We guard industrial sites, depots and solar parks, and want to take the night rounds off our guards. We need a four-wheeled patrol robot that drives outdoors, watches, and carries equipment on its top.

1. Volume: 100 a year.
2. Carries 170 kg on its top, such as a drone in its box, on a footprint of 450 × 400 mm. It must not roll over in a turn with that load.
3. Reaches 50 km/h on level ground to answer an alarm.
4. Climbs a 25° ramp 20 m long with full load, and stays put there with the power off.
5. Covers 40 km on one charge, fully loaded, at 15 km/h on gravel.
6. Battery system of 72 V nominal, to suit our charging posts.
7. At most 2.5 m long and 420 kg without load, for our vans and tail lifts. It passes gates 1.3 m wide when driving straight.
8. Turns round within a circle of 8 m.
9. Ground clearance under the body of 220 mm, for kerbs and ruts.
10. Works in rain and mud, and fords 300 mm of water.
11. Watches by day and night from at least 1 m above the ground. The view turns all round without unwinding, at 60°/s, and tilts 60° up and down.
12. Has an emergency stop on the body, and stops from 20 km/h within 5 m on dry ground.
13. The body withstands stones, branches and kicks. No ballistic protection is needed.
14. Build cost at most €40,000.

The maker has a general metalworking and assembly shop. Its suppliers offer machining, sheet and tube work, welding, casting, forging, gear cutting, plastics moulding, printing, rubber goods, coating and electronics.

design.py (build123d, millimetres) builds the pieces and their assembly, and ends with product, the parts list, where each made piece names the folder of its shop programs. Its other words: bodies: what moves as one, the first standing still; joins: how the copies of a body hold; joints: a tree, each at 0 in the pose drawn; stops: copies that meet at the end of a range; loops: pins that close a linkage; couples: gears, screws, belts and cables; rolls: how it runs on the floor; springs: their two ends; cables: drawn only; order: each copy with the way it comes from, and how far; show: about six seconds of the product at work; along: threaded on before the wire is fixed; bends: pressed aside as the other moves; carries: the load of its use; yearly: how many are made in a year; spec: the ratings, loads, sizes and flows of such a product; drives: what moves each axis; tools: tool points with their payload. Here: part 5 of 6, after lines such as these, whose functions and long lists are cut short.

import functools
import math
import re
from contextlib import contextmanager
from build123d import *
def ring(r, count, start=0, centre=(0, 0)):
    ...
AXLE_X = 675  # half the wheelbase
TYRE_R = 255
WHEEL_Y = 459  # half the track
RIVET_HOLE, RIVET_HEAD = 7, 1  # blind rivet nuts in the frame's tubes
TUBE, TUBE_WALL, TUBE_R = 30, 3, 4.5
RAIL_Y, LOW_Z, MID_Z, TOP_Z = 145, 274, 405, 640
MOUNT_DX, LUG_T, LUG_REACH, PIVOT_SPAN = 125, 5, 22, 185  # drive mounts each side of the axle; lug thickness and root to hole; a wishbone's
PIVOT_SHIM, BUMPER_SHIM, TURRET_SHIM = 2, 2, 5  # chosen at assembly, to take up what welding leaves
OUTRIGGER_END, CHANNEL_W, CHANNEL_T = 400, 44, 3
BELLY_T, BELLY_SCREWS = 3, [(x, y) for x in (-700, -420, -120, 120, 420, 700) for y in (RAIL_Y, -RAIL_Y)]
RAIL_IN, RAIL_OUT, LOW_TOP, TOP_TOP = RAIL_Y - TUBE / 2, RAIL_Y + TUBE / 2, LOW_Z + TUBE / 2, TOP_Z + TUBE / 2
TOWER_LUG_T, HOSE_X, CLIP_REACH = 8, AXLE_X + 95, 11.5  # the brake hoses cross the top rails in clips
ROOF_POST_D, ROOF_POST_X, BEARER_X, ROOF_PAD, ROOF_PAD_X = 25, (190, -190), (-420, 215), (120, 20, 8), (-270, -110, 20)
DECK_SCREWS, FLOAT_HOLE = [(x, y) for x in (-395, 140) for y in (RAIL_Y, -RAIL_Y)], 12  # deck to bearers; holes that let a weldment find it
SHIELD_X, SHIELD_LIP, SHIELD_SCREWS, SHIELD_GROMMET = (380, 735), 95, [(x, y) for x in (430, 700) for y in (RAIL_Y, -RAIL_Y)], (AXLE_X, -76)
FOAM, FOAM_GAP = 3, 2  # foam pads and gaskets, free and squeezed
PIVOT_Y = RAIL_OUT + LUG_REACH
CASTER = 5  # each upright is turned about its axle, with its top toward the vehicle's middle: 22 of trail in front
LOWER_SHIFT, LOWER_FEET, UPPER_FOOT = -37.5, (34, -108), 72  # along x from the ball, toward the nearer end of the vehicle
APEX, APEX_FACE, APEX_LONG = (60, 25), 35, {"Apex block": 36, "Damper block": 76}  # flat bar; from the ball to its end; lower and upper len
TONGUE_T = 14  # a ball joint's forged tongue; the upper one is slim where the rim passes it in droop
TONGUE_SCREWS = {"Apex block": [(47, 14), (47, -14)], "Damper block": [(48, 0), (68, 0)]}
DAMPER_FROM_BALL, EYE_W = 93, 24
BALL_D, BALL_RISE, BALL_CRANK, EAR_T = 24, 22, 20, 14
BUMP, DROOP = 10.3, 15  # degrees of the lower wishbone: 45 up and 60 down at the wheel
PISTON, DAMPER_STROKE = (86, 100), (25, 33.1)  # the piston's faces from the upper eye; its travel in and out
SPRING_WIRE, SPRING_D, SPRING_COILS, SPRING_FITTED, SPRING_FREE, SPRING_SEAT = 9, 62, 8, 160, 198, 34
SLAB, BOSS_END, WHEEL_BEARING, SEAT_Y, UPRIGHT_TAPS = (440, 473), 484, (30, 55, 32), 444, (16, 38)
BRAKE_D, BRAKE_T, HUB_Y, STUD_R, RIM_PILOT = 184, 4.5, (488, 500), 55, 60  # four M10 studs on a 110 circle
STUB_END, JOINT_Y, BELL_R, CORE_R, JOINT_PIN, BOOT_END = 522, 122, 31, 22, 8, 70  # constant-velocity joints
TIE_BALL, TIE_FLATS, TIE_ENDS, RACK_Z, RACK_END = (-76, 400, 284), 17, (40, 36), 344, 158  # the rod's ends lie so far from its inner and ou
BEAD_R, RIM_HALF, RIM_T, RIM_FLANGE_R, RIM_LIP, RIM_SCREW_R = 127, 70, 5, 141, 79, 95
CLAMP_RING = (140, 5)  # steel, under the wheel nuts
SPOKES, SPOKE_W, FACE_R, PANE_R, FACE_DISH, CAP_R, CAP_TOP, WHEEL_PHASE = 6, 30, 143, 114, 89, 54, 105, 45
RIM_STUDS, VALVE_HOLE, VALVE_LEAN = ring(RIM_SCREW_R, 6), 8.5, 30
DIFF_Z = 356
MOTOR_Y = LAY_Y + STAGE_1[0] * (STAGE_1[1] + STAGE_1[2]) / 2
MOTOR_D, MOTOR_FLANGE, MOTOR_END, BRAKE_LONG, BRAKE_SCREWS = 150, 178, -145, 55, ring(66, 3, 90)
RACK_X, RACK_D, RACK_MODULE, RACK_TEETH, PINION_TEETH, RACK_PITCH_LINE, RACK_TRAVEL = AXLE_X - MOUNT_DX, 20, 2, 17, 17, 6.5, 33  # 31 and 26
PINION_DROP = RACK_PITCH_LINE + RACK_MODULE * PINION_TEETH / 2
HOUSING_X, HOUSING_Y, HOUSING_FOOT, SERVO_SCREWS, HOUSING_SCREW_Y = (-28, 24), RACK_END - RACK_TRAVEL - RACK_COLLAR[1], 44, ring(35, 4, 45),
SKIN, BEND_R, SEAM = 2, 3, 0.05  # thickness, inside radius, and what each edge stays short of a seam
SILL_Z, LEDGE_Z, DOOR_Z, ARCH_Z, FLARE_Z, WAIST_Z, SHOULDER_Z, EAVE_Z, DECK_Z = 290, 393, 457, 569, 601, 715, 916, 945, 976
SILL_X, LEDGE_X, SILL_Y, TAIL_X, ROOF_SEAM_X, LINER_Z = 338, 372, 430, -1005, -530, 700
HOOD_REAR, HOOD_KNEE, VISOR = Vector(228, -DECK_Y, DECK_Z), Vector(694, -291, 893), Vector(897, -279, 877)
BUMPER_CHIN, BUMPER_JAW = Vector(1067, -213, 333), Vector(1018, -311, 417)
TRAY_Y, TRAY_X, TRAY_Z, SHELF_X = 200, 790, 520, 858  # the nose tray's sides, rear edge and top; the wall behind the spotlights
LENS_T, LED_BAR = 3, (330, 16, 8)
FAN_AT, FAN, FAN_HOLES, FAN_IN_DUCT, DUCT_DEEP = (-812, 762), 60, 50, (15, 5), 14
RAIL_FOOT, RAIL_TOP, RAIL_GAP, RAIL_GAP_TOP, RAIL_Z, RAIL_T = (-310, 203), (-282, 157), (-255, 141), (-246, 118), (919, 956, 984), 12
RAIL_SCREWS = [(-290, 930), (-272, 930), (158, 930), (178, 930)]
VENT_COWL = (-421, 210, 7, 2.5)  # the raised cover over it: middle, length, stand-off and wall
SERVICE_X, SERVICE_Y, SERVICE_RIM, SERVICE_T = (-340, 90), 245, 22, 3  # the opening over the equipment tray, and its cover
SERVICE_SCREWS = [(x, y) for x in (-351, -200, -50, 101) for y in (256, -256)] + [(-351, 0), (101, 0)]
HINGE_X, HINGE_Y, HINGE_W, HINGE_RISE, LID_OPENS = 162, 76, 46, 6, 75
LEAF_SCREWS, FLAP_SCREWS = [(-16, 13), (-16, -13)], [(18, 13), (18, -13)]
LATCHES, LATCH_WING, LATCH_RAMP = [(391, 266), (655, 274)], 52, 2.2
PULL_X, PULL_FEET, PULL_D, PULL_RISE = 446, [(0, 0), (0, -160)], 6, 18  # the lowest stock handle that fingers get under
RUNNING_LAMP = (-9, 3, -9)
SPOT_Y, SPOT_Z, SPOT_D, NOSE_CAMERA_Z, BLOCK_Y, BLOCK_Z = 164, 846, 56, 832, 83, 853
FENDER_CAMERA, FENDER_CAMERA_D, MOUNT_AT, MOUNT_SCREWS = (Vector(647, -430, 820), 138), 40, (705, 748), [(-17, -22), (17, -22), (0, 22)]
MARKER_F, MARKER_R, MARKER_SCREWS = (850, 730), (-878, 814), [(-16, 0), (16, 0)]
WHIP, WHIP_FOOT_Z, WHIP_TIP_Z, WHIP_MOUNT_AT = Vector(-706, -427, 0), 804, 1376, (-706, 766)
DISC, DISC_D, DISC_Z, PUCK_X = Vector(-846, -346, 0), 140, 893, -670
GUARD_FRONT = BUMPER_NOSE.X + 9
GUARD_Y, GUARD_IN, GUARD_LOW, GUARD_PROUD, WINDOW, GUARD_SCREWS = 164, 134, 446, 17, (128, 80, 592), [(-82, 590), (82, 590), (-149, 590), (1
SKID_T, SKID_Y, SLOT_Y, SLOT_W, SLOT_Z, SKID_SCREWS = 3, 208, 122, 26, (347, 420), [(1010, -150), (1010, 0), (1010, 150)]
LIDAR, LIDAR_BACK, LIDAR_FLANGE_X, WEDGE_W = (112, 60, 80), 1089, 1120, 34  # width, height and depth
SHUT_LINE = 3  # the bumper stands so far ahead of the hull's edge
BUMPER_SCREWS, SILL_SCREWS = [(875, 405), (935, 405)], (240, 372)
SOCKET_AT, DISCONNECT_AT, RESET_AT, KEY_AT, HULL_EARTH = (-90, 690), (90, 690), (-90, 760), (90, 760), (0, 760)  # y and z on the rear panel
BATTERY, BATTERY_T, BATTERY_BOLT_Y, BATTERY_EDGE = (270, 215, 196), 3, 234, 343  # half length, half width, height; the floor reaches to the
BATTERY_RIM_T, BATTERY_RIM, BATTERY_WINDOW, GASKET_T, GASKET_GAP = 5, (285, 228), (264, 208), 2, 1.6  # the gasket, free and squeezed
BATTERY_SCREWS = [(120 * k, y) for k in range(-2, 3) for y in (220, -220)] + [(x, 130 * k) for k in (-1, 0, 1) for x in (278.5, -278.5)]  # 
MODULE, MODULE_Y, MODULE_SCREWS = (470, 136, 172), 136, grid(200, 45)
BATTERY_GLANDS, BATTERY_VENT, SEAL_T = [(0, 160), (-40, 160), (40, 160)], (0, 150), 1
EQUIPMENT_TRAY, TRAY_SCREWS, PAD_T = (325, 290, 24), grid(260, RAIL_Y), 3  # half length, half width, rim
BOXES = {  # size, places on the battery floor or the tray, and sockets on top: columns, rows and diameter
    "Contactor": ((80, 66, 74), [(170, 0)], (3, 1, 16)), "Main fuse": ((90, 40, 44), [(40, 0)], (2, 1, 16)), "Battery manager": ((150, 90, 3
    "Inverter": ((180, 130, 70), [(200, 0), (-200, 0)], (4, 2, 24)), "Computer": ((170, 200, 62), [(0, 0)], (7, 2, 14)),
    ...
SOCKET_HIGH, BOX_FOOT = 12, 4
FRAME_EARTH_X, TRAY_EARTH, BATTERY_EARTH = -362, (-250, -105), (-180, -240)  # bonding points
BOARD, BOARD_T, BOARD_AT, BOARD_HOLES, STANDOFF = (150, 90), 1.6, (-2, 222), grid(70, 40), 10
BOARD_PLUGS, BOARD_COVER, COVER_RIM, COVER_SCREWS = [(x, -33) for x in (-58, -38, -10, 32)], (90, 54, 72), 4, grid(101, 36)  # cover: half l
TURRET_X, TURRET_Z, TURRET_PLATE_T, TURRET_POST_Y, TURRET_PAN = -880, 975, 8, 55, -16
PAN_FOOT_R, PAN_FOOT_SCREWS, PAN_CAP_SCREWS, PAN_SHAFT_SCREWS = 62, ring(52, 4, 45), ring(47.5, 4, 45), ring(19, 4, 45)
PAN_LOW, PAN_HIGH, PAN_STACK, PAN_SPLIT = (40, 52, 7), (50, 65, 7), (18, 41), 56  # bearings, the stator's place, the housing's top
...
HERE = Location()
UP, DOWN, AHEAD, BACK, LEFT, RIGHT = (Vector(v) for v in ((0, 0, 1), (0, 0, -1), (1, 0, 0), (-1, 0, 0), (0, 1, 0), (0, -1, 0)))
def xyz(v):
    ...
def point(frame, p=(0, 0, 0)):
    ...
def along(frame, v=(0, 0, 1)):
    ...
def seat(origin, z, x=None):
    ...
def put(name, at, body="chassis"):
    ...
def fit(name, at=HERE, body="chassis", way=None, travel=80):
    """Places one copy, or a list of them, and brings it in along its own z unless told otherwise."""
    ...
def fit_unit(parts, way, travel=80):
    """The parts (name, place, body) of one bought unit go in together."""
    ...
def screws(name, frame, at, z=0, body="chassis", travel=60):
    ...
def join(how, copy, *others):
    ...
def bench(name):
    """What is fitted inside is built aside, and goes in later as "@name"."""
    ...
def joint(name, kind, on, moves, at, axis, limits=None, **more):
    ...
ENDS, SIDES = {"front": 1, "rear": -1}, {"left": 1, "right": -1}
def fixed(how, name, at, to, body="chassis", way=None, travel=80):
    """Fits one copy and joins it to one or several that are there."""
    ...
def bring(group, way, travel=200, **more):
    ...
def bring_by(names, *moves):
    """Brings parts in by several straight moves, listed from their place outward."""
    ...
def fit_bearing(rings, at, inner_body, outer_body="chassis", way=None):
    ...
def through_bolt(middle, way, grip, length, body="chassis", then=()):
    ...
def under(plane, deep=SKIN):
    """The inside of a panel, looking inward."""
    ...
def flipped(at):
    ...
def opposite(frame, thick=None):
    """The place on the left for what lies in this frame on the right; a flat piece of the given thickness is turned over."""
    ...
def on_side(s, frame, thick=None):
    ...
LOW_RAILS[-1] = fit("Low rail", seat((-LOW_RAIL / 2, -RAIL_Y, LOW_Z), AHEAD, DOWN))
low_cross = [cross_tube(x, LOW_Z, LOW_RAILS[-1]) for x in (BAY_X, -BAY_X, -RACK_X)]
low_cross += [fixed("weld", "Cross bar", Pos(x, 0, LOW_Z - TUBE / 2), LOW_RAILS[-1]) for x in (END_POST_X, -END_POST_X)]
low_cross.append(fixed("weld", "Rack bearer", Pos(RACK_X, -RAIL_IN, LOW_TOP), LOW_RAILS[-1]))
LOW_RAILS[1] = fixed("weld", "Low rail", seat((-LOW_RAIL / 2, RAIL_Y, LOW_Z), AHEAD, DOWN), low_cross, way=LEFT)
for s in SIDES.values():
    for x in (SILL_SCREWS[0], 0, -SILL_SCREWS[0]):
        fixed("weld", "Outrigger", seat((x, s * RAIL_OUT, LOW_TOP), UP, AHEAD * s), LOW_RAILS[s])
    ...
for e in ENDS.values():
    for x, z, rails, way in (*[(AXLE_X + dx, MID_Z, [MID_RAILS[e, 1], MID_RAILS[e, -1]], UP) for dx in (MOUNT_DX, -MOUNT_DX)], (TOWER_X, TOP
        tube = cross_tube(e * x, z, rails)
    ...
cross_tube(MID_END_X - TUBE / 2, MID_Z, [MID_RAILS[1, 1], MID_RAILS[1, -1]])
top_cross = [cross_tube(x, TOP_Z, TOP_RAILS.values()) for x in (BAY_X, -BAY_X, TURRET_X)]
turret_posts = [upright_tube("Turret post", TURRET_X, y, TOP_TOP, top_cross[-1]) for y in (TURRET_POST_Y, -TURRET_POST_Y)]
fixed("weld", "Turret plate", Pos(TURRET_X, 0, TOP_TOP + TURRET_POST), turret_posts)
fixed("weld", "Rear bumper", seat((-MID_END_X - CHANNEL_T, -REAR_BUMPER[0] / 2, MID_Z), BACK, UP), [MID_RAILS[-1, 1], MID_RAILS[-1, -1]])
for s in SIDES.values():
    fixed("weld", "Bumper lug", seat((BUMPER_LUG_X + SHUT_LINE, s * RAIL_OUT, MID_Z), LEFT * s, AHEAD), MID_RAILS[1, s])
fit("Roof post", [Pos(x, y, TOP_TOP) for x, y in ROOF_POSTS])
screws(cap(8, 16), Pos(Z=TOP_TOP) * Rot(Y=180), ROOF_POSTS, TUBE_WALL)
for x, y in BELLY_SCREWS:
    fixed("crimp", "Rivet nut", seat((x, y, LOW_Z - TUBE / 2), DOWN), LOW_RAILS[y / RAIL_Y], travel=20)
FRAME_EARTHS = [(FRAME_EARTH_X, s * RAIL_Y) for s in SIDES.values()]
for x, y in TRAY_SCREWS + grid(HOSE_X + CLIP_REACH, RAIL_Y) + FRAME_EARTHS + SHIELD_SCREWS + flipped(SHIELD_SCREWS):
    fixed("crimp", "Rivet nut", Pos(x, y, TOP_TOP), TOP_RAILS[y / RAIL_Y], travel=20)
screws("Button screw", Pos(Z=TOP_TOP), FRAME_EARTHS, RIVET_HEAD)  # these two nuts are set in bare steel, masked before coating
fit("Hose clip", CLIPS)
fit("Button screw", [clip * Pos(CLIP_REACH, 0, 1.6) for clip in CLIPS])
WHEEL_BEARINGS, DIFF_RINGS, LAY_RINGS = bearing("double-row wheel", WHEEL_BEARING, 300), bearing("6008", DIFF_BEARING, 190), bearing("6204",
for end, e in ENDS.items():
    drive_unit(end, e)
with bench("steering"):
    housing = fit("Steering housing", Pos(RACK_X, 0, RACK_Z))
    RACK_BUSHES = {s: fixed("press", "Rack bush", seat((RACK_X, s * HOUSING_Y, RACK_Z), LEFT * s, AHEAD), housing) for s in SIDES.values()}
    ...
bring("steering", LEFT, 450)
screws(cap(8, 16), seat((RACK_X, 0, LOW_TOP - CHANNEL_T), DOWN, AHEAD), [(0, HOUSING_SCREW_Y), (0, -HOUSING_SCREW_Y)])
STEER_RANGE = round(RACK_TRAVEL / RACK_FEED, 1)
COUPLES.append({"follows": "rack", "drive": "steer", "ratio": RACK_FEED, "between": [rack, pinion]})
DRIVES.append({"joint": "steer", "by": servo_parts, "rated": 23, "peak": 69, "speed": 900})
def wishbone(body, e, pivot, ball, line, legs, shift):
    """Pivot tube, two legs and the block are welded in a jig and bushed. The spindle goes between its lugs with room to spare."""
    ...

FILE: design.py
def corner(name, e, s):
    """Its links go on one at a time: lower wishbone, half-shaft, upper wishbone, tie rod, upright and damper."""
    at, turn = lambda dx, y, z: Vector(e * (AXLE_X + dx), s * y, z), lambda dx, y, z: Vector(e * dx, s * y, z)
    lower, upper, upright, wheel, tie, damper, piston, output = (f"{name} {part}" for part in ("lower arm", "upper arm", "upright", "wheel", "tie rod", "damper", "damper rod", "output"))
    inner_cage, tube, bar, outer_cage = (f"{name} shaft {part}" for part in ("inner cage", "tube", "bar", "outer cage"))
    outward, centre, steered = LEFT * s, at(0, WHEEL_Y, TYRE_R), "rack" if e > 0 else "chassis"
    fore, top = (turn(*way.rotate(Axis.Y, -CASTER)) for way in (AHEAD, UP))
    axle, hub = seat(centre, outward, top), seat(centre, outward, AHEAD)
    inner_joint, outer_joint, tie_in, tie_out = at(0, JOINT_Y, DIFF_Z), at(0, KINGPIN_Y, TYRE_R), at(-MOUNT_DX, PIVOT_Y, RACK_Z), at(*TIE_AT)
    shaft, tie_way = (outer_joint - inner_joint).normalized(), (tie_out - tie_in).normalized()
    top_eye, low_eye = at(*DAMPER_TOP), at(*DAMPER_EYE)
    strut, square = (low_eye - top_eye).normalized(), shaft.cross(AHEAD)
    stud_nut = lambda ball: fit(lock_nut(12), seat(ball - top * (BALL_RISE + EAR_T), -top), upright, travel=18)
    upright_taps = lambda way, thick: [seat(at(0, SLAB[0], TYRE_R), -outward, way) * Pos(UPRIGHT_TAPS[1], k * UPRIGHT_TAPS[0], thick) for k in (1, -1)]

    lower_seat = wishbone(lower, e, at(LOWER_AT.X, PIVOT_Y, LOW_Z), at(*LOWER_AT), turn(*LOWER_ARM), [("Lower front leg", e * LOWER_FEET[0]), ("Lower rear leg", e * LOWER_FEET[1])], e * LOWER_SHIFT)
    on_tube, on_bar = seat(inner_joint, shaft, square), seat(outer_joint, -shaft, square)
    fit_unit([("Inner joint bell", seat(inner_joint, -outward, AHEAD), output), ("Joint cage", seat(inner_joint, shaft, AHEAD), inner_cage), *[(part, on_tube, tube) for part in ("Shaft tube", "Joint boot", "Plunge boot")],
              *[(part, on_bar, bar) for part in ("Shaft bar", "Joint boot")], ("Joint cage", seat(outer_joint, shaft, AHEAD), outer_cage), ("Outer joint bell", seat(outer_joint, outward, AHEAD), wheel)], outward, 420)
    upper_seat = wishbone(upper, e, at(UPPER_AT.X, PIVOT_Y, MID_Z), at(*UPPER_AT), turn(*UPPER_ARM), [("Upper leg", UPPER_FOOT), ("Upper leg", -UPPER_FOOT)], 0)
    if e > 0:
        collar = seat(at(-MOUNT_DX, RACK_END - RACK_TRAVEL, RACK_Z), outward, UP)
        with bench(f"{name} bellows"):
            bellows = fit("Rack bellows", collar)
            fixed("crimp", "Bellows clip", collar, bellows, way=-outward, travel=20)
        bring(f"{name} bellows", outward, 80)
        join("press", bellows, RACK_BUSHES[s])
    with bench(tie):
        axial, stud = fit_unit([("Axial joint socket", seat(tie_in, outward), steered), ("Axial joint stud", seat(tie_in, tie_way), tie)], outward)
        jam = fit("Jam nut M12", seat(tie_in + tie_way * (TIE_ENDS[0] - 6), tie_way), tie)
        fit("Tie rod", seat(tie_in + tie_way * TIE_ENDS[0], tie_way), tie)
        with bench(f"{tie} end"):
            fit_unit([("Ball joint socket", seat(tie_out, (top - tie_way * top.dot(tie_way)).normalized(), -tie_way), tie), ("Ball joint stud", seat(tie_out, top), upright)], tie_way)
            fit("Jam nut M12", seat(tie_out - tie_way * TIE_ENDS[1], tie_way), tie, -tie_way)
        bring(f"{tie} end", tie_way, 70)
        fit("Steering arm", seat(centre, outward, -fore), upright, -top, 40)
        stud_nut(tie_out)
    bring(tie, outward, 60)
    with bench(upright):
        carrier = fit("Upright", axle, upright)
        inner, outer = fit_bearing(WHEEL_BEARINGS, axle * Pos(Z=SEAT_Y - WHEEL_Y), wheel, upright)
        join("press", outer, carrier)
        fixed("snap", "Circlip", axle * Pos(Z=SEAT_Y - WHEEL_Y + WHEEL_BEARING[2]), carrier, upright)
        with bench(f"{name} hub"):
            join("press", inner, fit("Wheel hub", hub, wheel))
            disc = hub * Pos(Z=HUB_Y[0] - WHEEL_Y - BRAKE_T)
            fit("Brake disc", disc, wheel, -outward)
            screws(bolt(10, 45), disc * Rot(Y=180), ring(STUD_R, 4), 0, wheel)
        bring(f"{name} hub", outward)
        fit("Brake caliper", seat(centre, outward, fore), upright, fore)
        fit(cap(8, 25), upright_taps(fore, 8), upright, travel=30)
        for level, frame, body in (("Lower", lower_seat, lower), ("Upper", upper_seat, upper)):
            bring_by([put(f"{level} ball socket", frame, body), put(f"{level} ball stud", seat(frame.position, top), upright)], top * 33, outward * -120)
            stud_nut(frame.position)
    bring(upright, outward, 200)
    screws(cap(10, 40), lower_seat * Rot(X=180), TONGUE_SCREWS["Apex block"], TONGUE_T / 2 + APEX[1], lower)
    screws(cap(10, 35), upper_seat, TONGUE_SCREWS["Damper block"], TONGUE_T / 2, upper)
    for tap in upright_taps(-fore, 10):
        bring_by([put(cap(8, 25), tap, upright)], outward * -27, top * math.copysign(90, (tap.position - centre).dot(top)), outward * 200)
    fit("Axle nut", hub * Pos(Z=HUB_Y[1] - WHEEL_Y), wheel)
    with bench(damper):
        head, foot = seat(top_eye, strut, AHEAD), seat(low_eye, -strut, AHEAD)
        tube_copy, rod_copy = fit_unit([("Damper body", head, damper), ("Damper rod", foot, piston)], strut)
        buffer = fixed("press", "Bump stop", foot * Pos(Z=SPRING_CUP + 5), rod_copy, piston, AHEAD)
        spring = fit("Coil spring", head * Pos(Z=SPRING_SEAT), damper, -strut, 220)
        fit("Spring seat", head * Pos(Z=SPRING_SEAT), damper, -strut)
    bring(damper, UP + outward / 4, 400, turn={"at": xyz(low_eye), "axis": xyz(BACK * s), "angle": 20})
    through_bolt(low_eye, AHEAD, EYE_W + 2 * LUG_T, 50, upper)
    through_bolt(top_eye, AHEAD, EYE_W + 2 * TOWER_LUG_T, 55)

    joint(lower, "hinge", "chassis", lower, at(LOWER_AT.X, PIVOT_Y, LOW_Z), AHEAD * s, [-DROOP, BUMP])
    joint(upper, "hinge", "chassis", upper, at(UPPER_AT.X, PIVOT_Y, MID_Z), AHEAD * s)
    joint(f"{name} kingpin", "ball", lower, upright, at(*LOWER_AT), at(*UPPER_AT) - at(*LOWER_AT))
    joint(tie, "ball", steered, tie, tie_in, tie_way)
    joint(damper, "hinge", "chassis", damper, top_eye, AHEAD)
    joint(f"{name} spring", "slide", damper, piston, low_eye, -strut, [-DAMPER_STROKE[1], DAMPER_STROKE[0]])
    joint(wheel, "hinge", upright, wheel, centre, LEFT)
    joint(inner_cage, "hinge", output, inner_cage, inner_joint, AHEAD)
    joint(tube, "hinge", inner_cage, tube, inner_joint, square)
    joint(bar, "slide", tube, bar, outer_joint, shaft)
    joint(outer_cage, "hinge", bar, outer_cage, outer_joint, square)
    LOOPS.extend([{"type": "ball", "between": [upper, upright], "at": xyz(at(*UPPER_AT)), "axis": xyz(UP)}, {"type": "ball", "between": [tie, upright], "at": xyz(tie_out), "axis": xyz(UP)},
                  {"between": [piston, upper], "at": xyz(low_eye), "axis": xyz(AHEAD)}, *[{"between": [outer_cage, wheel], "at": xyz(outer_joint + way * (BELL_R - 4.5)), "axis": xyz(AHEAD)} for way in (AHEAD, BACK)]])
    STOPS.extend({"joint": f"{name} spring", "at": at_end, "between": [rod_copy, tube_copy]} for at_end in (-DAMPER_STROKE[1], DAMPER_STROKE[0]))
    BENDS.append([buffer, tube_copy])
    if e > 0:
        STOPS.append({"joint": "steer", "at": -s * STEER_RANGE, "between": [axial, RACK_BUSHES[s]]})
        BENDS.extend([bellows, part] for part in (stud, jam))
    SPRINGS.append({"copy": spring, "from": [damper, xyz(top_eye + strut * SPRING_SEAT)], "to": [piston, xyz(low_eye - strut * SPRING_CUP)]})
    return hub


HUBS = {f"{end} {side}": corner(f"{end} {side}", e, s) for end, e in ENDS.items() for side, s in SIDES.items()}

# Battery, electronics and belly plate

FLOOR = Pos(Z=LOW_TOP)


def fit_boxes(names, floor):
    for name in names:
        for x, y in BOXES[name][1]:
            fit(name, floor * Pos(x, y, BATTERY_T), travel=220)


with bench("battery"):
    tub, brim = fit("Battery tray", FLOOR), FLOOR * Pos(Z=BATTERY[2])
    walls = [fixed("weld", "Battery side", FLOOR * Rot(Z=turn) * Plane.XZ.offset(BATTERY[1] - BATTERY_T).location, tub) for turn in (0, 180)]
    fixed("weld", "Battery rim", brim, [tub, *walls])
    fixed("press", "Clinch stud", FLOOR * Pos(*BATTERY_EARTH), tub, way=DOWN, travel=20)
    fit(lock_nut(6), FLOOR * Pos(*BATTERY_EARTH, BATTERY_T), travel=20)
    for y in (MODULE_Y, -MODULE_Y):
        fit("Battery module", FLOOR * Pos(0, y, BATTERY_T), travel=220)
    fit_boxes(IN_BATTERY, FLOOR)
    for x, y in FLOOR_SCREWS:
        fit_unit([(name, FLOOR * Pos(x, y) * Rot(Y=180), "chassis") for name in ("Bonded seal ring", "Bonded seal lip")], DOWN, 20)
    screws(cap(6, 16), FLOOR * Rot(Y=180), flipped(FLOOR_SCREWS), SEAL_T)
    wall = facing((BATTERY[0] + BATTERY_T / 2, BATTERY_VENT[0], LOW_TOP + BATTERY_VENT[1]), AHEAD, LEFT)
    fit("Battery vent", wall.location)
    fit("Panel nut", under(wall, BATTERY_T), travel=15)
    for name, (y, z) in zip(BATTERY_CONNECTORS, BATTERY_GLANDS):
        wall = facing((-BATTERY[0] - BATTERY_T / 2, y, LOW_TOP + z), BACK, LEFT)
        fit(name, wall.location)
        fit("Battery gland nut", under(wall, BATTERY_T), travel=15)
    fit("Battery gasket", brim * Pos(Z=BATTERY_RIM_T))
    fit("Battery cover", brim * Pos(Z=BATTERY_RIM_T + GASKET_GAP))
    screws(cap(4, 10), brim, BATTERY_SCREWS, BATTERY_RIM_T + GASKET_GAP + BATTERY_T)
bring_by(["@battery"], UP * 10, LEFT * 700)
for s in SIDES.values():
    bring_by([put(bolt(8, 20), FLOOR * Pos(x, y, BATTERY_T)) for x, y in BATTERY_BOLTS if y * s > 0], UP * 30, LEFT * (400 * s))
screws(lock_nut(8), FLOOR * Rot(Y=180), BATTERY_BOLTS, CHANNEL_T)
BELLY = Pos(Z=LOW_Z - TUBE / 2 - RIVET_HEAD - BELLY_T)
fit("Belly plate", BELLY, way=DOWN)
screws("Button screw", BELLY * Rot(Y=180), BELLY_SCREWS)

TRAY = Pos(Z=TOP_TOP + PAD_T)
fit("Tray pad", [Pos(x, y, TOP_TOP) for x, y in TRAY_SCREWS])
with bench("electronics"):
    tray = fit("Equipment tray", TRAY)
    for x, y in BOARD_HOLES:
        fixed("press", "Standoff", TRAY * Pos(BOARD_AT[0] + x, BOARD_AT[1] + y), tray, way=DOWN)
    for x, y in [*TRAY_NUTS, TRAY_EARTH]:
        fixed("press", clinch(5), TRAY * Pos(x, y) * Rot(Y=180), tray, travel=20)
    fit(cap(5, 10), TRAY * Pos(*TRAY_EARTH, BATTERY_T))
    fit_boxes(ON_TRAY, TRAY)
    fit("Controller board", TRAY * Pos(*BOARD_AT, STANDOFF))
    screws(cap(3, 6), TRAY * Pos(*BOARD_AT), BOARD_HOLES, STANDOFF + BOARD_T)
    controller = TRAY * Pos(*BOARD_AT, BATTERY_T)
    fixed("glue", "Controller gasket", controller, tray)
    with bench("controller cover"):
        fit("Controller cover", controller)
        fit("Controller socket", controller * Pos(Z=BOARD_COVER[2]))
        fit("Controller socket nut", controller * Pos(Z=BOARD_COVER[2] - COVER_WALL) * Rot(Y=180))
    bring("controller cover", UP, 100)
    screws(cap(5, 10), TRAY, TRAY_NUTS, BATTERY_T + BOX_FOOT, travel=120)
bring("electronics", UP, 330)
screws("Button screw", TRAY, TRAY_SCREWS, BATTERY_T)
for turn in (HERE, Rot(Z=180)):
    deck = turn * Pos(Z=TOP_TOP + RIVET_HEAD)
    fit("Splash shield", deck, travel=340)
    fit("Loom grommet", deck * Pos(*SHIELD_GROMMET, SKIN), travel=20)
    screws("Button screw", deck, SHIELD_SCREWS, SKIN)
for s in SIDES.values():
    bearer = fit("Roof bearer", seat((BEARER_X[0], s * RAIL_Y, BEARER_TOP - TUBE / 2), AHEAD, UP), way=UP)
    screws(cap(8, 16), Pos(0, s * RAIL_Y, BEARER_TOP - TUBE), [(x, 0) for x in ROOF_POST_X], TUBE_WALL)
    for x in ROOF_PAD_X:
        fixed("glue", "Roof pad", Pos(x, s * RAIL_Y, BEARER_TOP), bearer)
    for x, y in DECK_SCREWS:
        if y * s > 0:
            fixed("crimp", "Rivet nut", Pos(x, y, BEARER_TOP), bearer, travel=20)
            fixed("glue", "Tray pad", Pos(x, y, BEARER_TOP), bearer)  # with shims under it, if the hull stands high

# The hull and the bumper are welded on their own jigs and fitted out before they go on


def weld_up(order, butts=(), apart=(), on=HERE):
    """Sets panels one after the other, and welds each to those that it shares an edge with or butts on."""
    there = {}
    for name, way in order:
        for s in (0,) if name in CENTRAL else (-1, 1):
            facets = [[left(p) if s > 0 else p for p in facet] for facet in PANELS[name]]
            piece, at = f"{name} {'left' if s > 0 else 'right'}" if name in HANDED else name, HERE
            if name in TWINS and s > 0:
                plane = facing(centre_of(PANELS[name][0]), normal_of(PANELS[name][0])).location
                at = Rot(Z=180) if name == "Sill" else opposite(plane, 0) * plane.inverse()
            edges = [edge for facet in facets for edge in sides_of(facet)]
            seams = [copy for (other, t), (copy, others) in there.items() 
                     if (s * t >= 0 and {name, other} in butts) or ({name, other} not in apart and any(overlap(*a, *b) for a in edges for b in others))]
            there[name, s] = fixed("weld", piece, on * at, seams, way=left(way) if s > 0 else way, travel=120), edges
    return {key: copy for key, (copy, edges) in there.items()}


SLANT = RIGHT + UP / 2
HULL_ORDER = [("Roof deck", UP), ("Turret deck", UP), ("Tail cap", BACK), ("Hood", UP), ("Lamp shelf", DOWN), ("Hood side", RIGHT), ("Brow", RIGHT), ("Hood fillet", SLANT), ("Side panel", RIGHT), ("Side closer", RIGHT + BACK),
              ("Quarter", RIGHT + BACK), ("Tail side", BACK), ("Tail slope", BACK), ("Fender", SLANT + AHEAD), ("Nose panel", AHEAD), ("Lamp panel", AHEAD), ("Side undercut", RIGHT), ("Front flare", RIGHT), ("Rear flare", RIGHT),
              ("Front arch", RIGHT), ("Rear arch", RIGHT), ("Rear panel", BACK), ("Front liner", DOWN), ("Rear liner", DOWN), ("Sill", RIGHT)]


def from_inside(name, places, way=None, lift=25):
    """Parts for the hull's inside come up through its open floor, over the wheel wells and onto their panel."""
    places = places if isinstance(places, list) else [places]
    first, new = (way or along(places[0])) * lift, [put(name, at) for at in places]
    off = centre_of([at.position for at in places]) + first
    bring_by(new, first, Vector(max(-600, min(600, off.X)), 0, 830) - off, DOWN * 700)
    return new[0]


def fit_out_side(side, s, hull):
    """Lenses, lamps and cameras that are glued are bedded in sealant, and are cut free to be changed."""
    on = functools.partial(on_side, s)
    inside = lambda plane, at: [on(under(plane) * Pos(-x, y)) for x, y in at]
    for x in (SILL_SCREWS[0], 0, -SILL_SCREWS[0]):
        fixed("press", clinch(6), Pos(x, s * SILL_SCREWS[1], SILL_Z + SKIN / 2), hull["Sill", s], travel=20)
    for end, plane, panel in (("Front", FRONT_LIGHT, "Fender"), ("Rear", REAR_LIGHT, "Quarter")):
        outward = along(on(plane.location))
        fixed("glue", f"{end} light bezel", on(plane.location, SKIN), hull[panel, s], way=outward, travel=30)
        lens = from_inside(f"{end} light lens", on(plane.offset(-SKIN - LENS_T).location, LENS_T), -outward)
        join("glue", lens, hull[panel, s], from_inside("LED bar", on(under(plane, SKIN + LENS_T))))
    duct = opposite(under(LOUVRE_FACE) * Rot(Z=180)) if s > 0 else under(LOUVRE_FACE) * Rot(Z=180)
    join("glue", from_inside(f"Fan duct {side}", duct), hull["Quarter", s])
    from_inside("Fan", duct * Pos(FAN_IN_DUCT[0], s * FAN_IN_DUCT[1], DUCT_DEEP))
    from_inside(tapping(25), [duct * Pos(x, s * y, DUCT_DEEP + 15) for x, y in FAN_SCREWS])
    recess = on(LAMP_PLANE.offset(-SKIN).location)
    pocket = from_inside(f"Corner recess {side}", recess, -along(recess))
    join("glue", pocket, hull["Lamp panel", s])
    fixed("glue", "Running lamp", recess * Pos(RUNNING_LAMP[0], -s * RUNNING_LAMP[1], RUNNING_LAMP[2]), pocket)
    mount = fit(f"Camera mount {side}", way=along(on(MOUNT_FACE.location)))
    from_inside(tapping(13), inside(MOUNT_FACE, MOUNT_SCREWS))
    tail, long = FENDER_CAMERA
    camera = on(seat(tail, AHEAD))
    join("glue", mount, fit_unit([("Fender camera", camera, "chassis"), ("Fender camera lens", camera * Pos(Z=long - 3), "chassis")], AHEAD, long)[0])
    for plane in MARKER_FACES:
        fit_unit([("Marker base", on(plane.location), "chassis"), ("Marker lens", on(plane.offset(8).location), "chassis")], along(on(plane.location)))
        from_inside(cap(4, 8), inside(plane, MARKER_SCREWS))
    foot = fit(f"Whip foot {side}", way=along(on(WHIP_FACE.location)))
    fixed("glue", "Aerial insert", on(Pos(WHIP.X, WHIP.Y, WHIP_FOOT_Z)), foot, travel=20)
    from_inside(tapping(13), inside(WHIP_FACE, FOOT_SCREWS))
    fit_unit([(name, on(Pos(WHIP.X, WHIP.Y, WHIP_FOOT_Z)), "chassis") for name in ("Whip base", "Whip")], UP)
    fit("Roof rail", on(RAIL_FACE.location, RAIL_T), way=along(on(RAIL_FACE.location)))
    from_inside(cap(5, 12), inside(RAIL_FACE, on_face(RAIL_FACE, EAVE, RAIL_SCREWS)))
    fixed("glue", "Vent cowl", Pos(X=VENT_COWL[0]) * Rot(Z=90 + 90 * s), hull["Roof deck", 0], way=LEFT * s + UP, travel=40)
    spot = SHELF_WALL.shift_origin(SHELF_WALL.origin + (0, s * SPOT_Y, SPOT_Z))
    fit_unit([("Spotlight", spot.location, "chassis"), ("Spotlight lens", spot.offset(58).location, "chassis")], AHEAD)
    fit("Panel nut", under(spot), travel=20)


def panel_mounted(name, plane, deep=SKIN, nut=None):
    fit(name, plane.location)
    fit(nut or f"{name} nut", under(plane, deep), travel=70)


with bench("hull"):
    HULL = weld_up(HULL_ORDER, [{"Lamp shelf", "Hood side"}, {"Lamp shelf", "Hood"}, {"Sill", "Side panel"}, {"Sill", "Front flare"}, {"Sill", "Rear flare"}, {"Front liner", "Front arch"}], [{"Sill", "Front arch"}, {"Sill", "Rear arch"}, {"Rear arch", "Rear panel"}])
    for side, s in SIDES.items():
        fit_out_side(side, s, HULL)
    fixed("glue", "Grille", GRILLE_PLANE.offset(-SKIN).location, HULL["Nose panel", 0], way=BACK, travel=40)
    fit("Grommet", SHELF_WALL.location * Pos(0, NOSE_CAMERA_Z), travel=20)
    fit("Grommet", DECK_FACE.location * Pos(TURRET_X + RING_LEADS[0], RING_LEADS[1]), travel=20)
    eyes = fit("Camera block", way=AHEAD, travel=100)
    screws(tapping(13), under(SHELF_WALL), BLOCK_SCREWS)
    fixed("glue", "Nose camera", SHELF_WALL.location * Pos(0, NOSE_CAMERA_Z, 30), eyes)
    fixed("glue", "Aerial insert", Pos(DISC.X, DISC.Y, DISC_Z - 10), fit("Disc foot", way=DISC_FACE.z_dir), travel=20)
    from_inside(tapping(13), [under(DISC_FACE) * Pos(x, y) for x, y in FOOT_SCREWS])
    fit("Disc aerial", Pos(DISC.X, DISC.Y, DISC_Z - 10))
    panel_mounted("Puck aerial", DECK_FACE.shift_origin(DECK_FACE.origin + (PUCK_X, 0, 0)), nut="Panel nut")
    for name, at, its_nut in (("Charge socket", SOCKET_AT, None), ("Service switch", DISCONNECT_AT, None), ("Key switch", KEY_AT, "Switch nut"), ("Reset button", RESET_AT, "Switch nut")):
        panel_mounted(name, BACK_FACE.shift_origin(BACK_FACE.from_local_coords(at)), nut=its_nut)
    earth_stud = BACK_FACE.location * Pos(*HULL_EARTH) * Rot(Y=180)  # the panel is masked round it
    fixed("press", "Clinch stud", earth_stud, HULL["Rear panel", 0], way=BACK, travel=30)
    fit(lock_nut(6), earth_stud * Pos(Z=SKIN), travel=30)
    for x, y in SERVICE_SCREWS:
        join("press", from_inside(clinch(5), under(DECK_FACE) * Pos(-x, y)), HULL["Roof deck", 0])
    for side, s in SIDES.items():
        stop_seat = on_side(s, STOP_FACE.location)
        with bench(f"{side} stop button"):
            pad = fit("Stop pad", stop_seat)
            fit_unit([(name, stop_seat * Pos(Z=SKIN), "chassis") for name in ("Stop switch", "Stop mushroom")], along(stop_seat))
            fit("Stop nut", stop_seat * Rot(Y=180))
        bring_by([f"@{side} stop button"], along(stop_seat) * 18, LEFT * (120 * s))
        join("glue", pad, HULL["Rear flare", s])
    fixed("glue", "Lid gasket", hood_face(HOOD_KNEE.X).location, HULL["Hood", 0])
    pins = [Pos(HINGE_X, y, DECK_FACE.origin.Z + HINGE_RISE) for y in (HINGE_Y, -HINGE_Y)]
    with bench("lid"):
        fit("Hood lid", body="lid")
        pull = hood_face(PULL_X).offset(FOAM_GAP + SKIN)
        fit("Lid pull", pull.location, "lid")
        screws(cap(3, 6), under(pull), PULL_FEET, 0, "lid")
        for pin in pins:
            hinge = fit_unit([("Hinge leaf", pin, "chassis"), ("Hinge flap", pin, "lid")], UP)
            screws("Low head screw", pin * Rot(Y=180), flipped(FLAP_SCREWS), HINGE_RISE - FOAM_GAP, "lid")
    bring("lid", UP)
    for pin in pins:
        screws(cap(4, 6), pin * Rot(Y=180), flipped(LEAF_SCREWS), HINGE_RISE + SKIN)
    latches = {}
    for x, y in LATCHES:
        for side, s in SIDES.items():
            name, plane = f"{'front' if x > PULL_X else 'rear'} {side} latch", hood_face(x, s * y)
            post, wing = fit_unit([("Latch post", plane.location, "chassis"), ("Latch wing", plane.location, name)], plane.z_dir)
            from_inside(cap(4, 8), under(plane))
            joint(name, "hinge", "chassis", name, plane.origin, plane.z_dir, holds_by=[wing, post])
            latches[name] = 90
    joint("lid", "hinge", "chassis", "lid", (HINGE_X, 0, pins[0].position.Z), RIGHT, [0, LID_OPENS], after=latches, holds_by=hinge)
bring("hull", UP, 760)
screws(cap(6, 12), FLOOR * Rot(Y=180), [(x, s * SILL_SCREWS[1]) for x in (SILL_SCREWS[0], 0, -SILL_SCREWS[0]) for s in SIDES.values()], CHANNEL_T)
screws("Wide washer M5", DECK_FACE.location, DECK_SCREWS)
screws("Button screw", DECK_FACE.location, DECK_SCREWS, 1.2)
fixed("glue", "Service gasket", DECK_FACE.location, HULL["Roof deck", 0])  # the hull's leads are plugged in through this opening
SERVICE_COVER = fit("Service cover", DECK_FACE.offset(GASKET_GAP).location)
screws("Cover screw", DECK_FACE.location, SERVICE_SCREWS, GASKET_GAP + SERVICE_T)

NOSE = Pos(X=SHUT_LINE)
LIDAR_SEAT = NOSE * seat((LIDAR_FLANGE_X, 0, WINDOW[2]), AHEAD, LEFT)
RADAR_PODS = {s: NOSE * on_side(s, RADAR_FACE.location) * Rot(Z=90 + 90 * s) for s in SIDES.values()}
with bench("bumper"):
    BUMPER = weld_up([("Bumper", UP), ("Nose tray", BACK), ("Bumper corner", AHEAD), ("Bumper cheek", RIGHT)], on=NOSE)
    for x, y in SKID_SCREWS:
        fixed("press", clinch(6), NOSE * Pos(x, y, BUMPER_CHIN.Z + SKIN / 2), BUMPER["Nose tray", 0], travel=20)
    fit("Skid plate", NOSE, way=AHEAD + DOWN)
    screws(cap(6, 12), NOSE * Pos(Z=BUMPER_CHIN.Z - SKIN / 2 - SKID_T) * Rot(Y=180), flipped(SKID_SCREWS))
    guard = fit("Bumper guard", NOSE, way=AHEAD)
    fit("Lidar wedge", [NOSE * Pos(LIDAR_FLANGE_X, y, WINDOW[2]) for y, z in GUARD_HOLES[:2]], way=BACK)
    screws(tapping(16), NOSE * under(GUARD_FACE), GUARD_HOLES[:2], 3, travel=100)
    screws(tapping(13), NOSE * under(GUARD_FACE), GUARD_HOLES[2:])
    fit("Lidar", LIDAR_SEAT, way=BACK, travel=120)
    screws(tapping(13), LIDAR_SEAT * Rot(Y=180), LIDAR_SCREWS, 3)
    fixed("glue", "Lidar window", NOSE * seat((GUARD_FRONT - 2, 0, WINDOW[2]), AHEAD, LEFT), guard)
    for side, s in SIDES.items():
        radar = RADAR_PODS[s] * RADAR_SEAT.location
        with bench(f"{side} radar"):
            pod = fit("Radar pod", RADAR_PODS[s])
            fit("Corner radar", radar, way=along(RADAR_PODS[s]))
            screws(cap(4, 10), radar * Rot(Y=180), RADAR_SCREWS, COVER_WALL, travel=20)
            fixed("glue", "Radar cover", RADAR_PODS[s] * Pos(Z=COVER_WALL), pod)
        bring(f"{side} radar", along(RADAR_PODS[s]), 60)
        join("glue", pod, BUMPER["Bumper cheek", s])
bring("bumper", AHEAD, 400)
for s in SIDES.values():
    lug_face = seat((BUMPER_LUG_X + SHUT_LINE, s * (RAIL_OUT + BUMPER_LUG_FACE), MID_Z), LEFT * s, AHEAD)
    fit("Bumper shim", lug_face, way=UP, travel=30)
    screws("Wide washer M8", lug_face, LUG_SCREWS, BUMPER_SHIM + SKIN, travel=10)
    screws(cap(8, 20), lug_face, LUG_SCREWS, BUMPER_SHIM + SKIN + 2, travel=40)

# Turret

PAN_BASE = Pos(TURRET_X, 0, TURRET_Z)
PAN = PAN_BASE * Rot(Z=TURRET_PAN)
HEAD, SIGHT, ACROSS = PAN * Pos(Z=TILT_Z), along(PAN, (1, 0, 0)), along(PAN, (0, 1, 0))
ARMS = {s: seat(PAN.position + ACROSS * (s * ARM_Y[0]), ACROSS * s, SIGHT * -s) for s in SIDES.values()}


def pan_drive():
    housing = fit("Pan housing", PAN_BASE)
    low = fit_bearing(bearing("6808", PAN_LOW, 33), PAN_BASE * Pos(Z=3), "turret")
    stator = fixed("glue", "Pan stator", PAN_BASE * Pos(Z=PAN_STACK[0]), housing)
    with bench("pan shaft"):
        shaft = fit("Pan shaft", PAN, "turret")
        rotor = fixed("glue", "Pan rotor", PAN * Pos(Z=PAN_STACK[0]), shaft, "turret", DOWN)
        high = fit_bearing(bearing("6810", PAN_HIGH, 50), PAN * Pos(Z=52), "turret")
    bring("pan shaft", UP)
    pan_cap = fit("Pan cap", PAN_BASE)
    screws(cap(4, 16), PAN_BASE, PAN_CAP_SCREWS, 66)
    for (inner, outer), seat_copy in ((low, housing), (high, pan_cap)):
        join("press", inner, shaft)
        join("press", outer, seat_copy)
    fixed("press", "Pan seal", PAN_BASE * Pos(Z=61), pan_cap)
    fixed("glue", "Pan encoder ring", PAN * Pos(Z=67), shaft, "turret")
    fit("Encoder reader", PAN_BASE * Pos(READER_SCREWS[0][0], 0, 66))
    screws(cap(3, 12), PAN_BASE, READER_SCREWS, 73)
    join("glue", shaft, fit_unit([("Slip ring", PAN_BASE, "chassis"), ("Slip ring rotor", PAN, "turret")], DOWN)[1])  # a bead of silicone, which can be cut
    screws(cap(4, 8), PAN_BASE * Rot(Y=180), SLIP_RING_SCREWS, 3)
    with bench("sensor ring"):
        collar = fit("Sensor ring", PAN_BASE)
        for face in ring_faces():
            fixed("glue", "Ring camera", PAN_BASE * face.location, collar)
    bring("sensor ring", UP)
    screws(cap(4, 10), PAN_BASE, RING_SCREWS, RING_Z[1])
    DRIVES.append({"joint": "pan", "by": [stator, rotor], "rated": 2.4, "peak": 6.7, "speed": 100})


def head_between(arms):
    """Cradle and cameras hang on the two axles; the shells close round them."""
    forward = lambda x, z=0: seat(point(HEAD, (x, 0, z)), SIGHT, ACROSS)
    with bench("cradle"):
        fit("Head cradle", HEAD, "head")
        for name, (z, d) in (("Day", DAY_EYE), ("Thermal", HEAT_EYE)):
            fit(f"{name} camera", forward(CRADLE_T / 2, z), "head")
            screws(cap(3, 10), forward(CRADLE_T / 2, z), [(d / 2 + 6, 0), (-d / 2 - 6, 0)], 3, "head")
    bring("cradle", UP)
    ends = {s: seat(HEAD.position, ACROSS * s, SIGHT) for s in SIDES.values()}
    fit("Axle grommet", list(ends.values()), "head", UP, 100)
    rings, axles = bearing("6804", TILT_BEARING), {}
    for side, s in SIDES.items():
        with bench(f"{side} tilt axle"):
            axles[s] = fit("Tilt axle", ends[s], "head")
            inner, outer = fit_bearing(rings, ARMS[s] * Pos(0, TILT_Z, ARM_T - TILT_BEARING[2]), "head", "turret", ACROSS * -s)
            join("press", axles[s], inner)
        bring(f"{side} tilt axle", ACROSS * s, 80)  # a sleeve presses on the outer ring, with a forked anvil behind the arm
        join("press", outer, arms[s])
    screws(cap(3, 6), forward(CRADLE_T / 2), [(AXLE_SCREW_Y, 0), (-AXLE_SCREW_Y, 0)], 0, "head")
    with bench("head front"):
        shell = fit("Head front", HEAD, "head")
        for name, (z, d) in (("Day", DAY_EYE), ("Thermal", HEAT_EYE)):
            fixed("glue", f"{name} window", forward(eye_depth(z, d), z), shell, "head")
        for turn in (0, 180):
            fixed("glue", "Head gasket", forward(HEAD_GAP / 2 - HEAD_FOAM) * Rot(Z=turn), shell, "head", -SIGHT, 20)
    bring("head front", SIGHT, 100)
    fit("Head back", HEAD * Rot(Z=180), "head", -SIGHT, 100)
    screws(tapping(38), forward(-CRADLE_T / 2 - 3) * Rot(Y=180), flipped(HEAD_SCREWS), 0, "head", 100)  # with sealant under their heads
    return axles


def pulley_on(name, at, body, screw, count, seat_r):
    copy = fit(name, at, body)
    for plane in pulley_screws(count):
        fit(grub(*screw), at * plane.offset(seat_r + screw[1]).location, body, travel=20)
    return copy


fit("Turret shim", PAN_BASE * Pos(Z=-TURRET_SHIM))
fixed("glue", "Ring gasket", PAN_BASE * Pos(Z=SKIN), HULL["Turret deck", 0])
with bench("turret"):
    pan_drive()
    with bench("yoke"):
        fixed("press", "Lead seal", PAN * Pos(Z=TABLE_Z[2]), fit("Turntable", PAN, "turret"), "turret", travel=20)
        yoke_arms = {}
        for s, frame in ARMS.items():
            yoke_arms[s] = fit("Yoke arm", frame, "turret", UP)
            fixed("press", "Dowel 6x12", frame * Pos(0, TILT_Z - STOP_R, -STOP_LUG[1]), yoke_arms[s], "turret", travel=20)
        screws(cap(5, 20), PAN * Pos(Z=TABLE_Z[2] - TABLE_T) * Rot(Y=180), TABLE_ARM_HOLES, 0, "turret")
    bring("yoke", UP)
    screws(cap(4, 16), PAN, PAN_SHAFT_SCREWS, TABLE_Z[2], "turret")
    fit("Turret drive", PAN * Pos(DRIVE_SCREWS[0][0], 0, TABLE_Z[2]), "turret")
    screws(cap(3, 8), PAN, DRIVE_SCREWS, TABLE_Z[2] + 3, "turret")
    motor_seat, belt_side = ARMS[-1] * Pos(TILT_MOTOR_X, TILT_MOTOR_Z), ARMS[-1] * Pos(Z=-ARM_Y[0])
    tilt_motor = [put("Tilt motor", motor_seat, "turret"), put("Tilt motor shaft", motor_seat * Rot(Z=90), "tilt motor")]
    bring_by(tilt_motor, ACROSS * 24, SIGHT * -120)
    screws("Washer M3", ARMS[-1], TILT_MOTOR_SCREWS, ARM_T, "turret")
    screws(cap(3, 14), ARMS[-1], TILT_MOTOR_SCREWS, ARM_T + 0.5, "turret")
    axles = head_between(yoke_arms)
    for turn in (0, 180):
        fit("Neck cover", PAN * Rot(Z=turn), "turret", along(PAN * Rot(Z=turn), (1, 0, 0)), 100)
    for frame in ARMS.values():
        screws(tapping(19), frame, NECK_SCREWS, ARM_T - 4, "turret")
    small = pulley_on("Motor pulley", belt_side * Pos(TILT_MOTOR_X, TILT_MOTOR_Z) * Rot(Z=90), "tilt motor", (3, 3), 1, SHAFT_FLAT)
    large = pulley_on("Axle pulley", belt_side * Pos(0, TILT_Z), "head", (4, 10), 2, AXLE_NOSE / 2)
    belt = put("Tilt belt", belt_side * Pos(TILT_MOTOR_X, TILT_MOTOR_Z) * Rot(Z=math.degrees(math.atan2(TILT_Z - TILT_MOTOR_Z, -TILT_MOTOR_X))), "turret")
    steps[-1].append({"put": [belt], "in_place": "wound"})  # an endless belt, worked over the flanges with the motor slackened
    fixed("glue", "Tilt encoder ring", seat(HEAD.position + ACROSS * (ARM_Y[1] + 2), ACROSS), axles[1], "head")
    fit("Encoder reader", ARMS[1] * Pos(0, TILT_READER[0][1], ARM_T) * Rot(Z=90), "turret")
    screws(cap(3, 12), ARMS[1], TILT_READER, ARM_T + 7, "turret")
    for side, (s, frame) in zip(SIDES, ARMS.items()):
        with bench(f"{side} cheek"):
            for name in ("Turret cheek", "Side pod"):
                fit(name, PAN * Rot(Z=90 + 90 * s), "turret", ACROSS * s)
            screws(tapping(13), frame * Rot(Y=180), POD_SCREWS, ARM_Y[0] + COVER_WALL + 0.1 - BODY_R, "turret")
        bring(f"{side} cheek", ACROSS * s, 80)
        screws(cap(4, 10), frame, CHEEK_SCREWS, ARM_T + COVER_WALL, "turret")
bring("turret", UP)
screws(cap(6, 25), PAN_BASE * Rot(Y=180), PAN_FOOT_SCREWS, TURRET_SHIM + TURRET_PLATE_T)  # reached from under the open tail
joint("pan", "hinge", "chassis", "turret", PAN.position, UP)
joint("tilt", "hinge", "turret", "head", HEAD.position, -ACROSS, [-TILT_RANGE, TILT_RANGE])
joint("tilt motor", "hinge", "turret", "tilt motor", motor_seat.position, -ACROSS)
COUPLES.append({"follows": "tilt motor", "drive": "tilt", "between": [small, large], "belt": belt})
DRIVES.append({"joint": "tilt", "by": tilt_motor, "rated": 1.7, "peak": 1.7, "speed": 80})  # the turret drive's current limit spares the belt

# Wheels

TYRES = []
for name, hub in HUBS.items():
    wheel, outward, split = f"{name} wheel", along(hub), hub * Pos(Z=RIM_JOINT)
    with bench(wheel):
        tyre = fit("Tyre", hub, wheel)
        with bench(f"{wheel} inner rim"):
            half = fit("Inner rim half", split * Rot(Y=180), wheel)
            for x, y in RIM_STUDS:
                fixed("press", "Clinch stud", split * Pos(x, y, -RIM_T), half, wheel, -outward, 20)
        bring(f"{wheel} inner rim", -outward, 180)
        with bench(f"{wheel} outer rim"):  # the valve belongs to the tube inside the tyre, and is drawn through as this half goes on
            valve = split * VALVE.location
            fixed("press", "Tyre valve", valve, fit("Outer rim half", split, wheel), wheel, -along(valve), 40)
        bring(f"{wheel} outer rim", outward, 80)
        screws(lock_nut(6), split, RIM_STUDS, RIM_T, wheel)
    bring(wheel, outward)
    fit("Clamp ring", split * Pos(Z=RIM_T), wheel)
    screws(lock_nut(10), split, ring(STUD_R, 4), RIM_T + CLAMP_RING[1], wheel)
    trim = hub * Rot(Z=WHEEL_PHASE)
    fit("Wheel face", trim, wheel)
    fit("Wheel cap", trim, wheel)
    fit("Cap knob", trim * Pos(Z=CAP_TOP), wheel)
    TYRES.append([wheel, tyre])


# ---- Harness
# Its plugs and ring terminals, and the ties that hold it to frame and tray, are left out; a cable of several cores is one round

ORANGE, LEAD, COAX, EARTH = "#e8701a rubber", "black rubber", "#4a4a4a rubber", "#7fb02a rubber"


def cable(d, finish, *route):
    """A route of corners, each rounded to four diameters where there is room. A body's name holds for the corners after it."""
    body, corners, through = "chassis", [], []
    for item in route:
        if isinstance(item, str):
            body = item
        else:
            corners.append((body, Vector(item)))
    for k, (body, p) in enumerate(corners):
        legs = [b - a for (_, a), (_, b) in zip(corners[max(k - 1, 0):k + 1], corners[max(k, 1):k + 2])]
        if len(legs) == 1:
            through.append([body, xyz(p), xyz(legs[0].normalized())])
            continue
        room = [leg.length * (0.95 if end else 0.49) for leg, end in zip(legs, (k == 1, k == len(corners) - 2))]
        back = min(4 * d * math.tan(math.radians(legs[0].get_angle(legs[1]) / 2)) + 1, *room)
        through += [[body, xyz(p + leg.normalized() * (back * s)), xyz(leg.normalized())] for leg, s in zip(legs, (-1, 1))]
    CABLES.append({"d": d, "finish": finish, "through": through})


def socket(name, k, level, copy=0):
    """The tip of a socket, and the corner above it."""
    (x, y), (dx, dy) = BOXES[name][1][copy], box_sockets(name)[k]
    floor = (FLOOR if name in IN_BATTERY else TRAY).position.Z + BATTERY_T
    return [(x + dx, y + dy, floor + BOXES[name][0][2] + SOCKET_HIGH), (x + dx, y + dy, level)]

def plug(k, level):
    """One of the leads that leave the controller's plug."""
    x, y = [BOARD_AT, *ring(14, 9, 0, BOARD_AT)][k]
    return [(x, y, TRAY.position.Z + BATTERY_T + BOARD_COVER[2] + 12), (x, y, level)]


def behind(frame, deep, lead=30):
    """The way to the back of something on a panel."""
    return [point(frame, (0, 0, -deep - lead)), point(frame, (0, 0, -deep))]


def link(d, finish, start, end):
    cable(d, finish, *start, *reversed(end))


# Inside the battery: two modules in series, fuse, contactor and manager
MODULE_FACE, GLAND_IN, GLAND_OUT, GLAND_Z = MODULE_Y - MODULE[1] / 2, 12 - BATTERY[0] - BATTERY_T / 2, -12 - BATTERY[0] - BATTERY_T / 2, LOW_TOP + BATTERY_GLANDS[0][1]
PLUS_Y, MINUS_Y, SIGNAL_Y = (y for y, z in BATTERY_GLANDS)
MAIN, FEED = 14, 11  # single cores of 50 and 25 mm2
cable(MAIN, ORANGE, (-220, MODULE_FACE, 390), (-220, -MODULE_FACE, 390))
fuse_in = socket("Main fuse", 0, 405)
cable(MAIN, ORANGE, *fuse_in, (fuse_in[0][0], MODULE_FACE, 405))
link(MAIN, ORANGE, socket("Main fuse", 1, 428), socket("Contactor", 1, 428))
cable(MAIN, ORANGE, *socket("Contactor", 2, GLAND_Z), (GLAND_IN, PLUS_Y, GLAND_Z))
cable(MAIN, ORANGE, (-10, -MODULE_FACE, GLAND_Z - 12), (-70, MINUS_Y, GLAND_Z), (GLAND_IN, MINUS_Y, GLAND_Z))
for k, s in enumerate(SIDES.values(), 1):
    tip, corner_above = socket("Battery manager", k, 360)
    cable(4, LEAD, tip, corner_above, (tip[0], s * MODULE_FACE, 360))
cable(4, LEAD, *socket("Battery manager", 3, 375), (0, -35, 375), (110, -35, 395), *reversed(socket("Contactor", 0, 395)))
cable(5, LEAD, *socket("Battery manager", 0, 410), (-225, SIGNAL_Y, GLAND_Z), (GLAND_IN, SIGNAL_Y, GLAND_Z))

# 72 V
to_rear_panel = lambda y, z, deep, shift=0: [(-560, shift - 1.3 * y, z + 50), (-800, shift - y, z), (TAIL_X - SKIN / 2 + deep, shift - y, z)]
cable(MAIN, ORANGE, (GLAND_OUT, PLUS_Y, GLAND_Z), (-355, PLUS_Y, GLAND_Z), (-355, PLUS_Y, 740), *to_rear_panel(*DISCONNECT_AT, 60, 7.2))
cable(MAIN, ORANGE, *socket("Power box", 0, 790), *to_rear_panel(*DISCONNECT_AT, 60, -7.2))
cable(MAIN, ORANGE, (GLAND_OUT, MINUS_Y, GLAND_Z), (-345, MINUS_Y, GLAND_Z), (-345, MINUS_Y, 790), *reversed(socket("Power box", 5, 790)))
cable(12, ORANGE, *socket("Power box", 1, 830), *to_rear_panel(*SOCKET_AT, 50))
for copy, (end, e) in enumerate(ENDS.items()):
    for pole in (0, 1):
        link(FEED, ORANGE, socket("Power box", 8 - 2 * copy + pole, 800 + 12 * pole), socket("Inverter", pole, 800 + 12 * pole, copy))
    for k, (d, finish, dx, dy) in enumerate([(FEED, ORANGE, 0, -14), (FEED, ORANGE, 0, 0), (FEED, ORANGE, 0, 14), (6, LEAD, 13, 0)]):  # three phases, and encoder with thermistor
        x, y, level = e * (SHIELD_GROMMET[0] + dx), e * (SHIELD_GROMMET[1] + dy), 795 + 13 * k
        cable(d, finish, *socket("Inverter", 7 - k if e > 0 else 4 + k, level, copy), (x, y, level), (x, y, DIFF_Z + MOTOR_Y + MOTOR_D / 2 + 13))
    brake = (e * (AXLE_X - 74), e * (MOTOR_END - 40), DIFF_Z + MOTOR_Y)
    cable(5, LEAD, *plug(8 if e > 0 else 6, 778), (e * 100, 90, 778), (e * 352, 80, 778), (e * 352, 80, 530), (e * 500, -e * 100, 500), (e * 505, brake[1], 500), (e * 560, *brake[1:]), brake)
link(8, ORANGE, socket("Power box", 3, 770), socket("Converter 24 V", 0, 770))

# Bonding: power box, tray, battery box and hull to the frame; the motors through their cables' screens
tray_earth, (left_earth, right_earth) = (*TRAY_EARTH, TRAY.position.Z + BATTERY_T + 2), [(x, y, TOP_TOP + RIVET_HEAD + 1) for x, y in FRAME_EARTHS]
raised = lambda p, z: (*p[:2], z)
cable(4, EARTH, *socket("Power box", 2, 755), (-240, -275, 755), (FRAME_EARTH_X, -275, 755), raised(right_earth, 755), right_earth)
cable(4, EARTH, point(earth_stud, (0, 0, 14)), (-800, 0, HULL_EARTH[1]), (-760, 200, 730), (FRAME_EARTH_X, 200, 730), (FRAME_EARTH_X, 200, left_earth[2]), (FRAME_EARTH_X, left_earth[1] + 4.5, left_earth[2]))
cable(4, EARTH, tray_earth, raised(tray_earth, 755), (-340, -100, 755), raised(left_earth, 700), left_earth)
cable(4, EARTH, (*BATTERY_EARTH, LOW_TOP + 16), (*BATTERY_EARTH, 560), (FRAME_EARTH_X, -200, 590), (FRAME_EARTH_X, -200, right_earth[2]), (FRAME_EARTH_X, right_earth[1] - 4.5, right_earth[2]))

# 24 V, 12 V, the stop circuit and the control bus
link(11, LEAD, socket("Converter 24 V", 1, 825), socket("Back-up battery", 0, 825))
for k, d, level, load in ((1, 4, 800, ("Safety relay", 2)), (2, 6, 805, ("Converter 12 V", 3)), (4, 10, 810, ("Steering drive", 0)), (6, 6, 800, ("Computer", 2)), (9, 6, 845, ("Brake actuator", 0))):
    link(d, LEAD, socket("Back-up battery", k, level), socket(*load, level))
link(7, LEAD, socket("Back-up battery", 7, 835), plug(0, 835))
cable(4, LEAD, *socket("Back-up battery", 5, 860), (-260, -100, 860), *to_rear_panel(*KEY_AT, 45))
cable(4, LEAD, *socket("Safety relay", 3, 850), (-260, -60, 850), *to_rear_panel(*RESET_AT, 45))
cable(6, LEAD, *socket("Safety relay", 0, 845), (-350, -330, 845), (-350, -330, 560), (-400, -400, 480), *behind(STOP_FACE.location, 17, 22))
cable(6, LEAD, *socket("Safety relay", 1, 750), (-75, -185, 790), (-75, -185, 853), (-350, 330, 853), (-350, 330, 560), (-400, 400, 480), *behind(opposite(STOP_FACE.location), 17, 22))
link(7, LEAD, plug(7, 790), socket("Safety relay", 5, 790))
link(6, LEAD, socket("Safety relay", 4, 772), socket("Inverter", 3, 772, 1))
link(6, LEAD, socket("Inverter", 2, 785, 1), socket("Inverter", 2, 785))
link(6, LEAD, socket("Inverter", 3, 770), socket("Steering drive", 3, 770))
link(6, LEAD, [*socket("Steering drive", 4, 785), (250, 150, 785)], socket("Brake actuator", 1, 785))
cable(10, LEAD, *socket("Steering drive", 5, 750), (350, -100, 750), (350, -100, 450), (305, -60, 400), (305, 0, RACK_Z - PINION_DROP), (RACK_X + HOUSING_X[0] - 180, 0, RACK_Z - PINION_DROP))
link(5, LEAD, socket("Converter 12 V", 1, 785), socket("Computer", 4, 785))
link(4, LEAD, socket("Converter 12 V", 0, 835), socket("Radio", 4, 835))
link(4, LEAD, socket("Inertial unit", 2, 760), socket("Computer", 9, 760))
link(4, LEAD, socket("Radio", 3, 755), socket("Computer", 8, 755))
link(4, LEAD, plug(9, 765), socket("Computer", 11, 765))
cable(5, LEAD, *plug(5, 768), (-345, SIGNAL_Y, 768), (-345, SIGNAL_Y, GLAND_Z), (GLAND_OUT, SIGNAL_Y, GLAND_Z))
for k, (x, y) in enumerate(BOARD_PLUGS):  # under the controller's cover, from the board's four different headers to the socket
    tail = 7 * k - 10.5
    cable(5, LEAD, *[point(controller, p) for p in ((x, y, STANDOFF + BOARD_T - BATTERY_T), (x, y, 35), (tail, 0, 35), (tail, 0, BOARD_COVER[2] - 12))])

# Lamps, fans, sensors and aerials. A side's lamp loom has a common core and one each for strips, markers and spotlight, and branches at the front LED bar
for side, s in SIDES.items():
    on, mirror_y = functools.partial(on_side, s), lambda x, y, z: (x, s * y, z)
    bar = lambda plane, x: behind(on(plane.location * Pos(X=x)), SKIN + LENS_T + LED_BAR[2], 20)
    marker = lambda k, x: behind(on(MARKER_FACES[k].location * Pos(X=x)), 0)
    lamp = behind(on(LAMP_PLANE.offset(-SKIN).location * Pos(*RUNNING_LAMP)), 16, 20)
    fan = lambda x: behind(on(LOUVRE_FACE.location * Pos(FAN_IN_DUCT[0] + x, FAN_IN_DUCT[1])), SKIN + DUCT_DEEP + 15, 20)
    spot = behind(Pos(SHELF_X + SKIN / 2, s * SPOT_Y, SPOT_Z) * Rot(Y=90), 10)
    cable(6, LEAD, *plug(1 + (s > 0), 850), mirror_y(120, 240, 850), mirror_y(300, 330, 800), *bar(FRONT_LIGHT, -150))
    link(4, LEAD, bar(FRONT_LIGHT, 100)[::-1], spot[::-1])
    link(3, LEAD, bar(FRONT_LIGHT, 125)[::-1], marker(0, 0)[::-1])
    link(3, LEAD, bar(FRONT_LIGHT, 150)[::-1], lamp[::-1])
    cable(4, LEAD, *bar(FRONT_LIGHT, -125)[::-1], mirror_y(400, 440, 715), mirror_y(-430, 420, 715), *bar(REAR_LIGHT, 150))
    cable(3, LEAD, *plug(4 - (s > 0), 865), mirror_y(-120, 240, 865), mirror_y(-620, 300, 800), *fan(0))
    cable(3, LEAD, *bar(REAR_LIGHT, -150)[::-1], mirror_y(-880, 340, 730), *marker(1, 0))
    tail, long = FENDER_CAMERA
    foot = MOUNT_FACE.origin
    way = (tail + (long / 2 + 4, 0, 0) - foot)
    ends = [foot - way.normalized() * 40, foot + way - way.normalized() * (FENDER_CAMERA_D / 2)]
    cable(5, LEAD, *socket("Computer", 12 if s > 0 else 5, 840), mirror_y(560, 300, 770), *[left(p) if s > 0 else p for p in ends])  # a 4 mm lead in its sleeve
    cable(4, LEAD, *socket("Computer", 13 if s > 0 else 6, 830), mirror_y(700, 60, 780), mirror_y(960, 110, 660), mirror_y(1010, 220, 570), *behind(RADAR_PODS[s] * RADAR_SEAT.location, 8, 14))
    cable(3, COAX, *socket("Radio", 1 + (s < 0), 775), mirror_y(WHIP.X, 380, 762), mirror_y(WHIP.X, -WHIP.Y, 762), mirror_y(WHIP.X, -WHIP.Y, WHIP_FOOT_Z - 12))
cable(3, COAX, *socket("Radio", 0, 900), (PUCK_X, 0, 900), (PUCK_X, 0, DECK_FACE.origin.Z - 10))
cable(4, COAX, *socket("Inertial unit", 0, 795), (DISC.X, DISC.Y, 780), (DISC.X, DISC.Y, DISC_Z - 22))
cable(4, LEAD, *socket("Computer", 10, NOSE_CAMERA_Z), (760, 0, NOSE_CAMERA_Z), (SHELF_X + SKIN / 2 + 30, 0, NOSE_CAMERA_Z))
cable(6, LEAD, *socket("Computer", 3, 855), (600, -20, 800), (900, 0, 680), *behind(LIDAR_SEAT, LIDAR_FLANGE_X - LIDAR_BACK, 40))
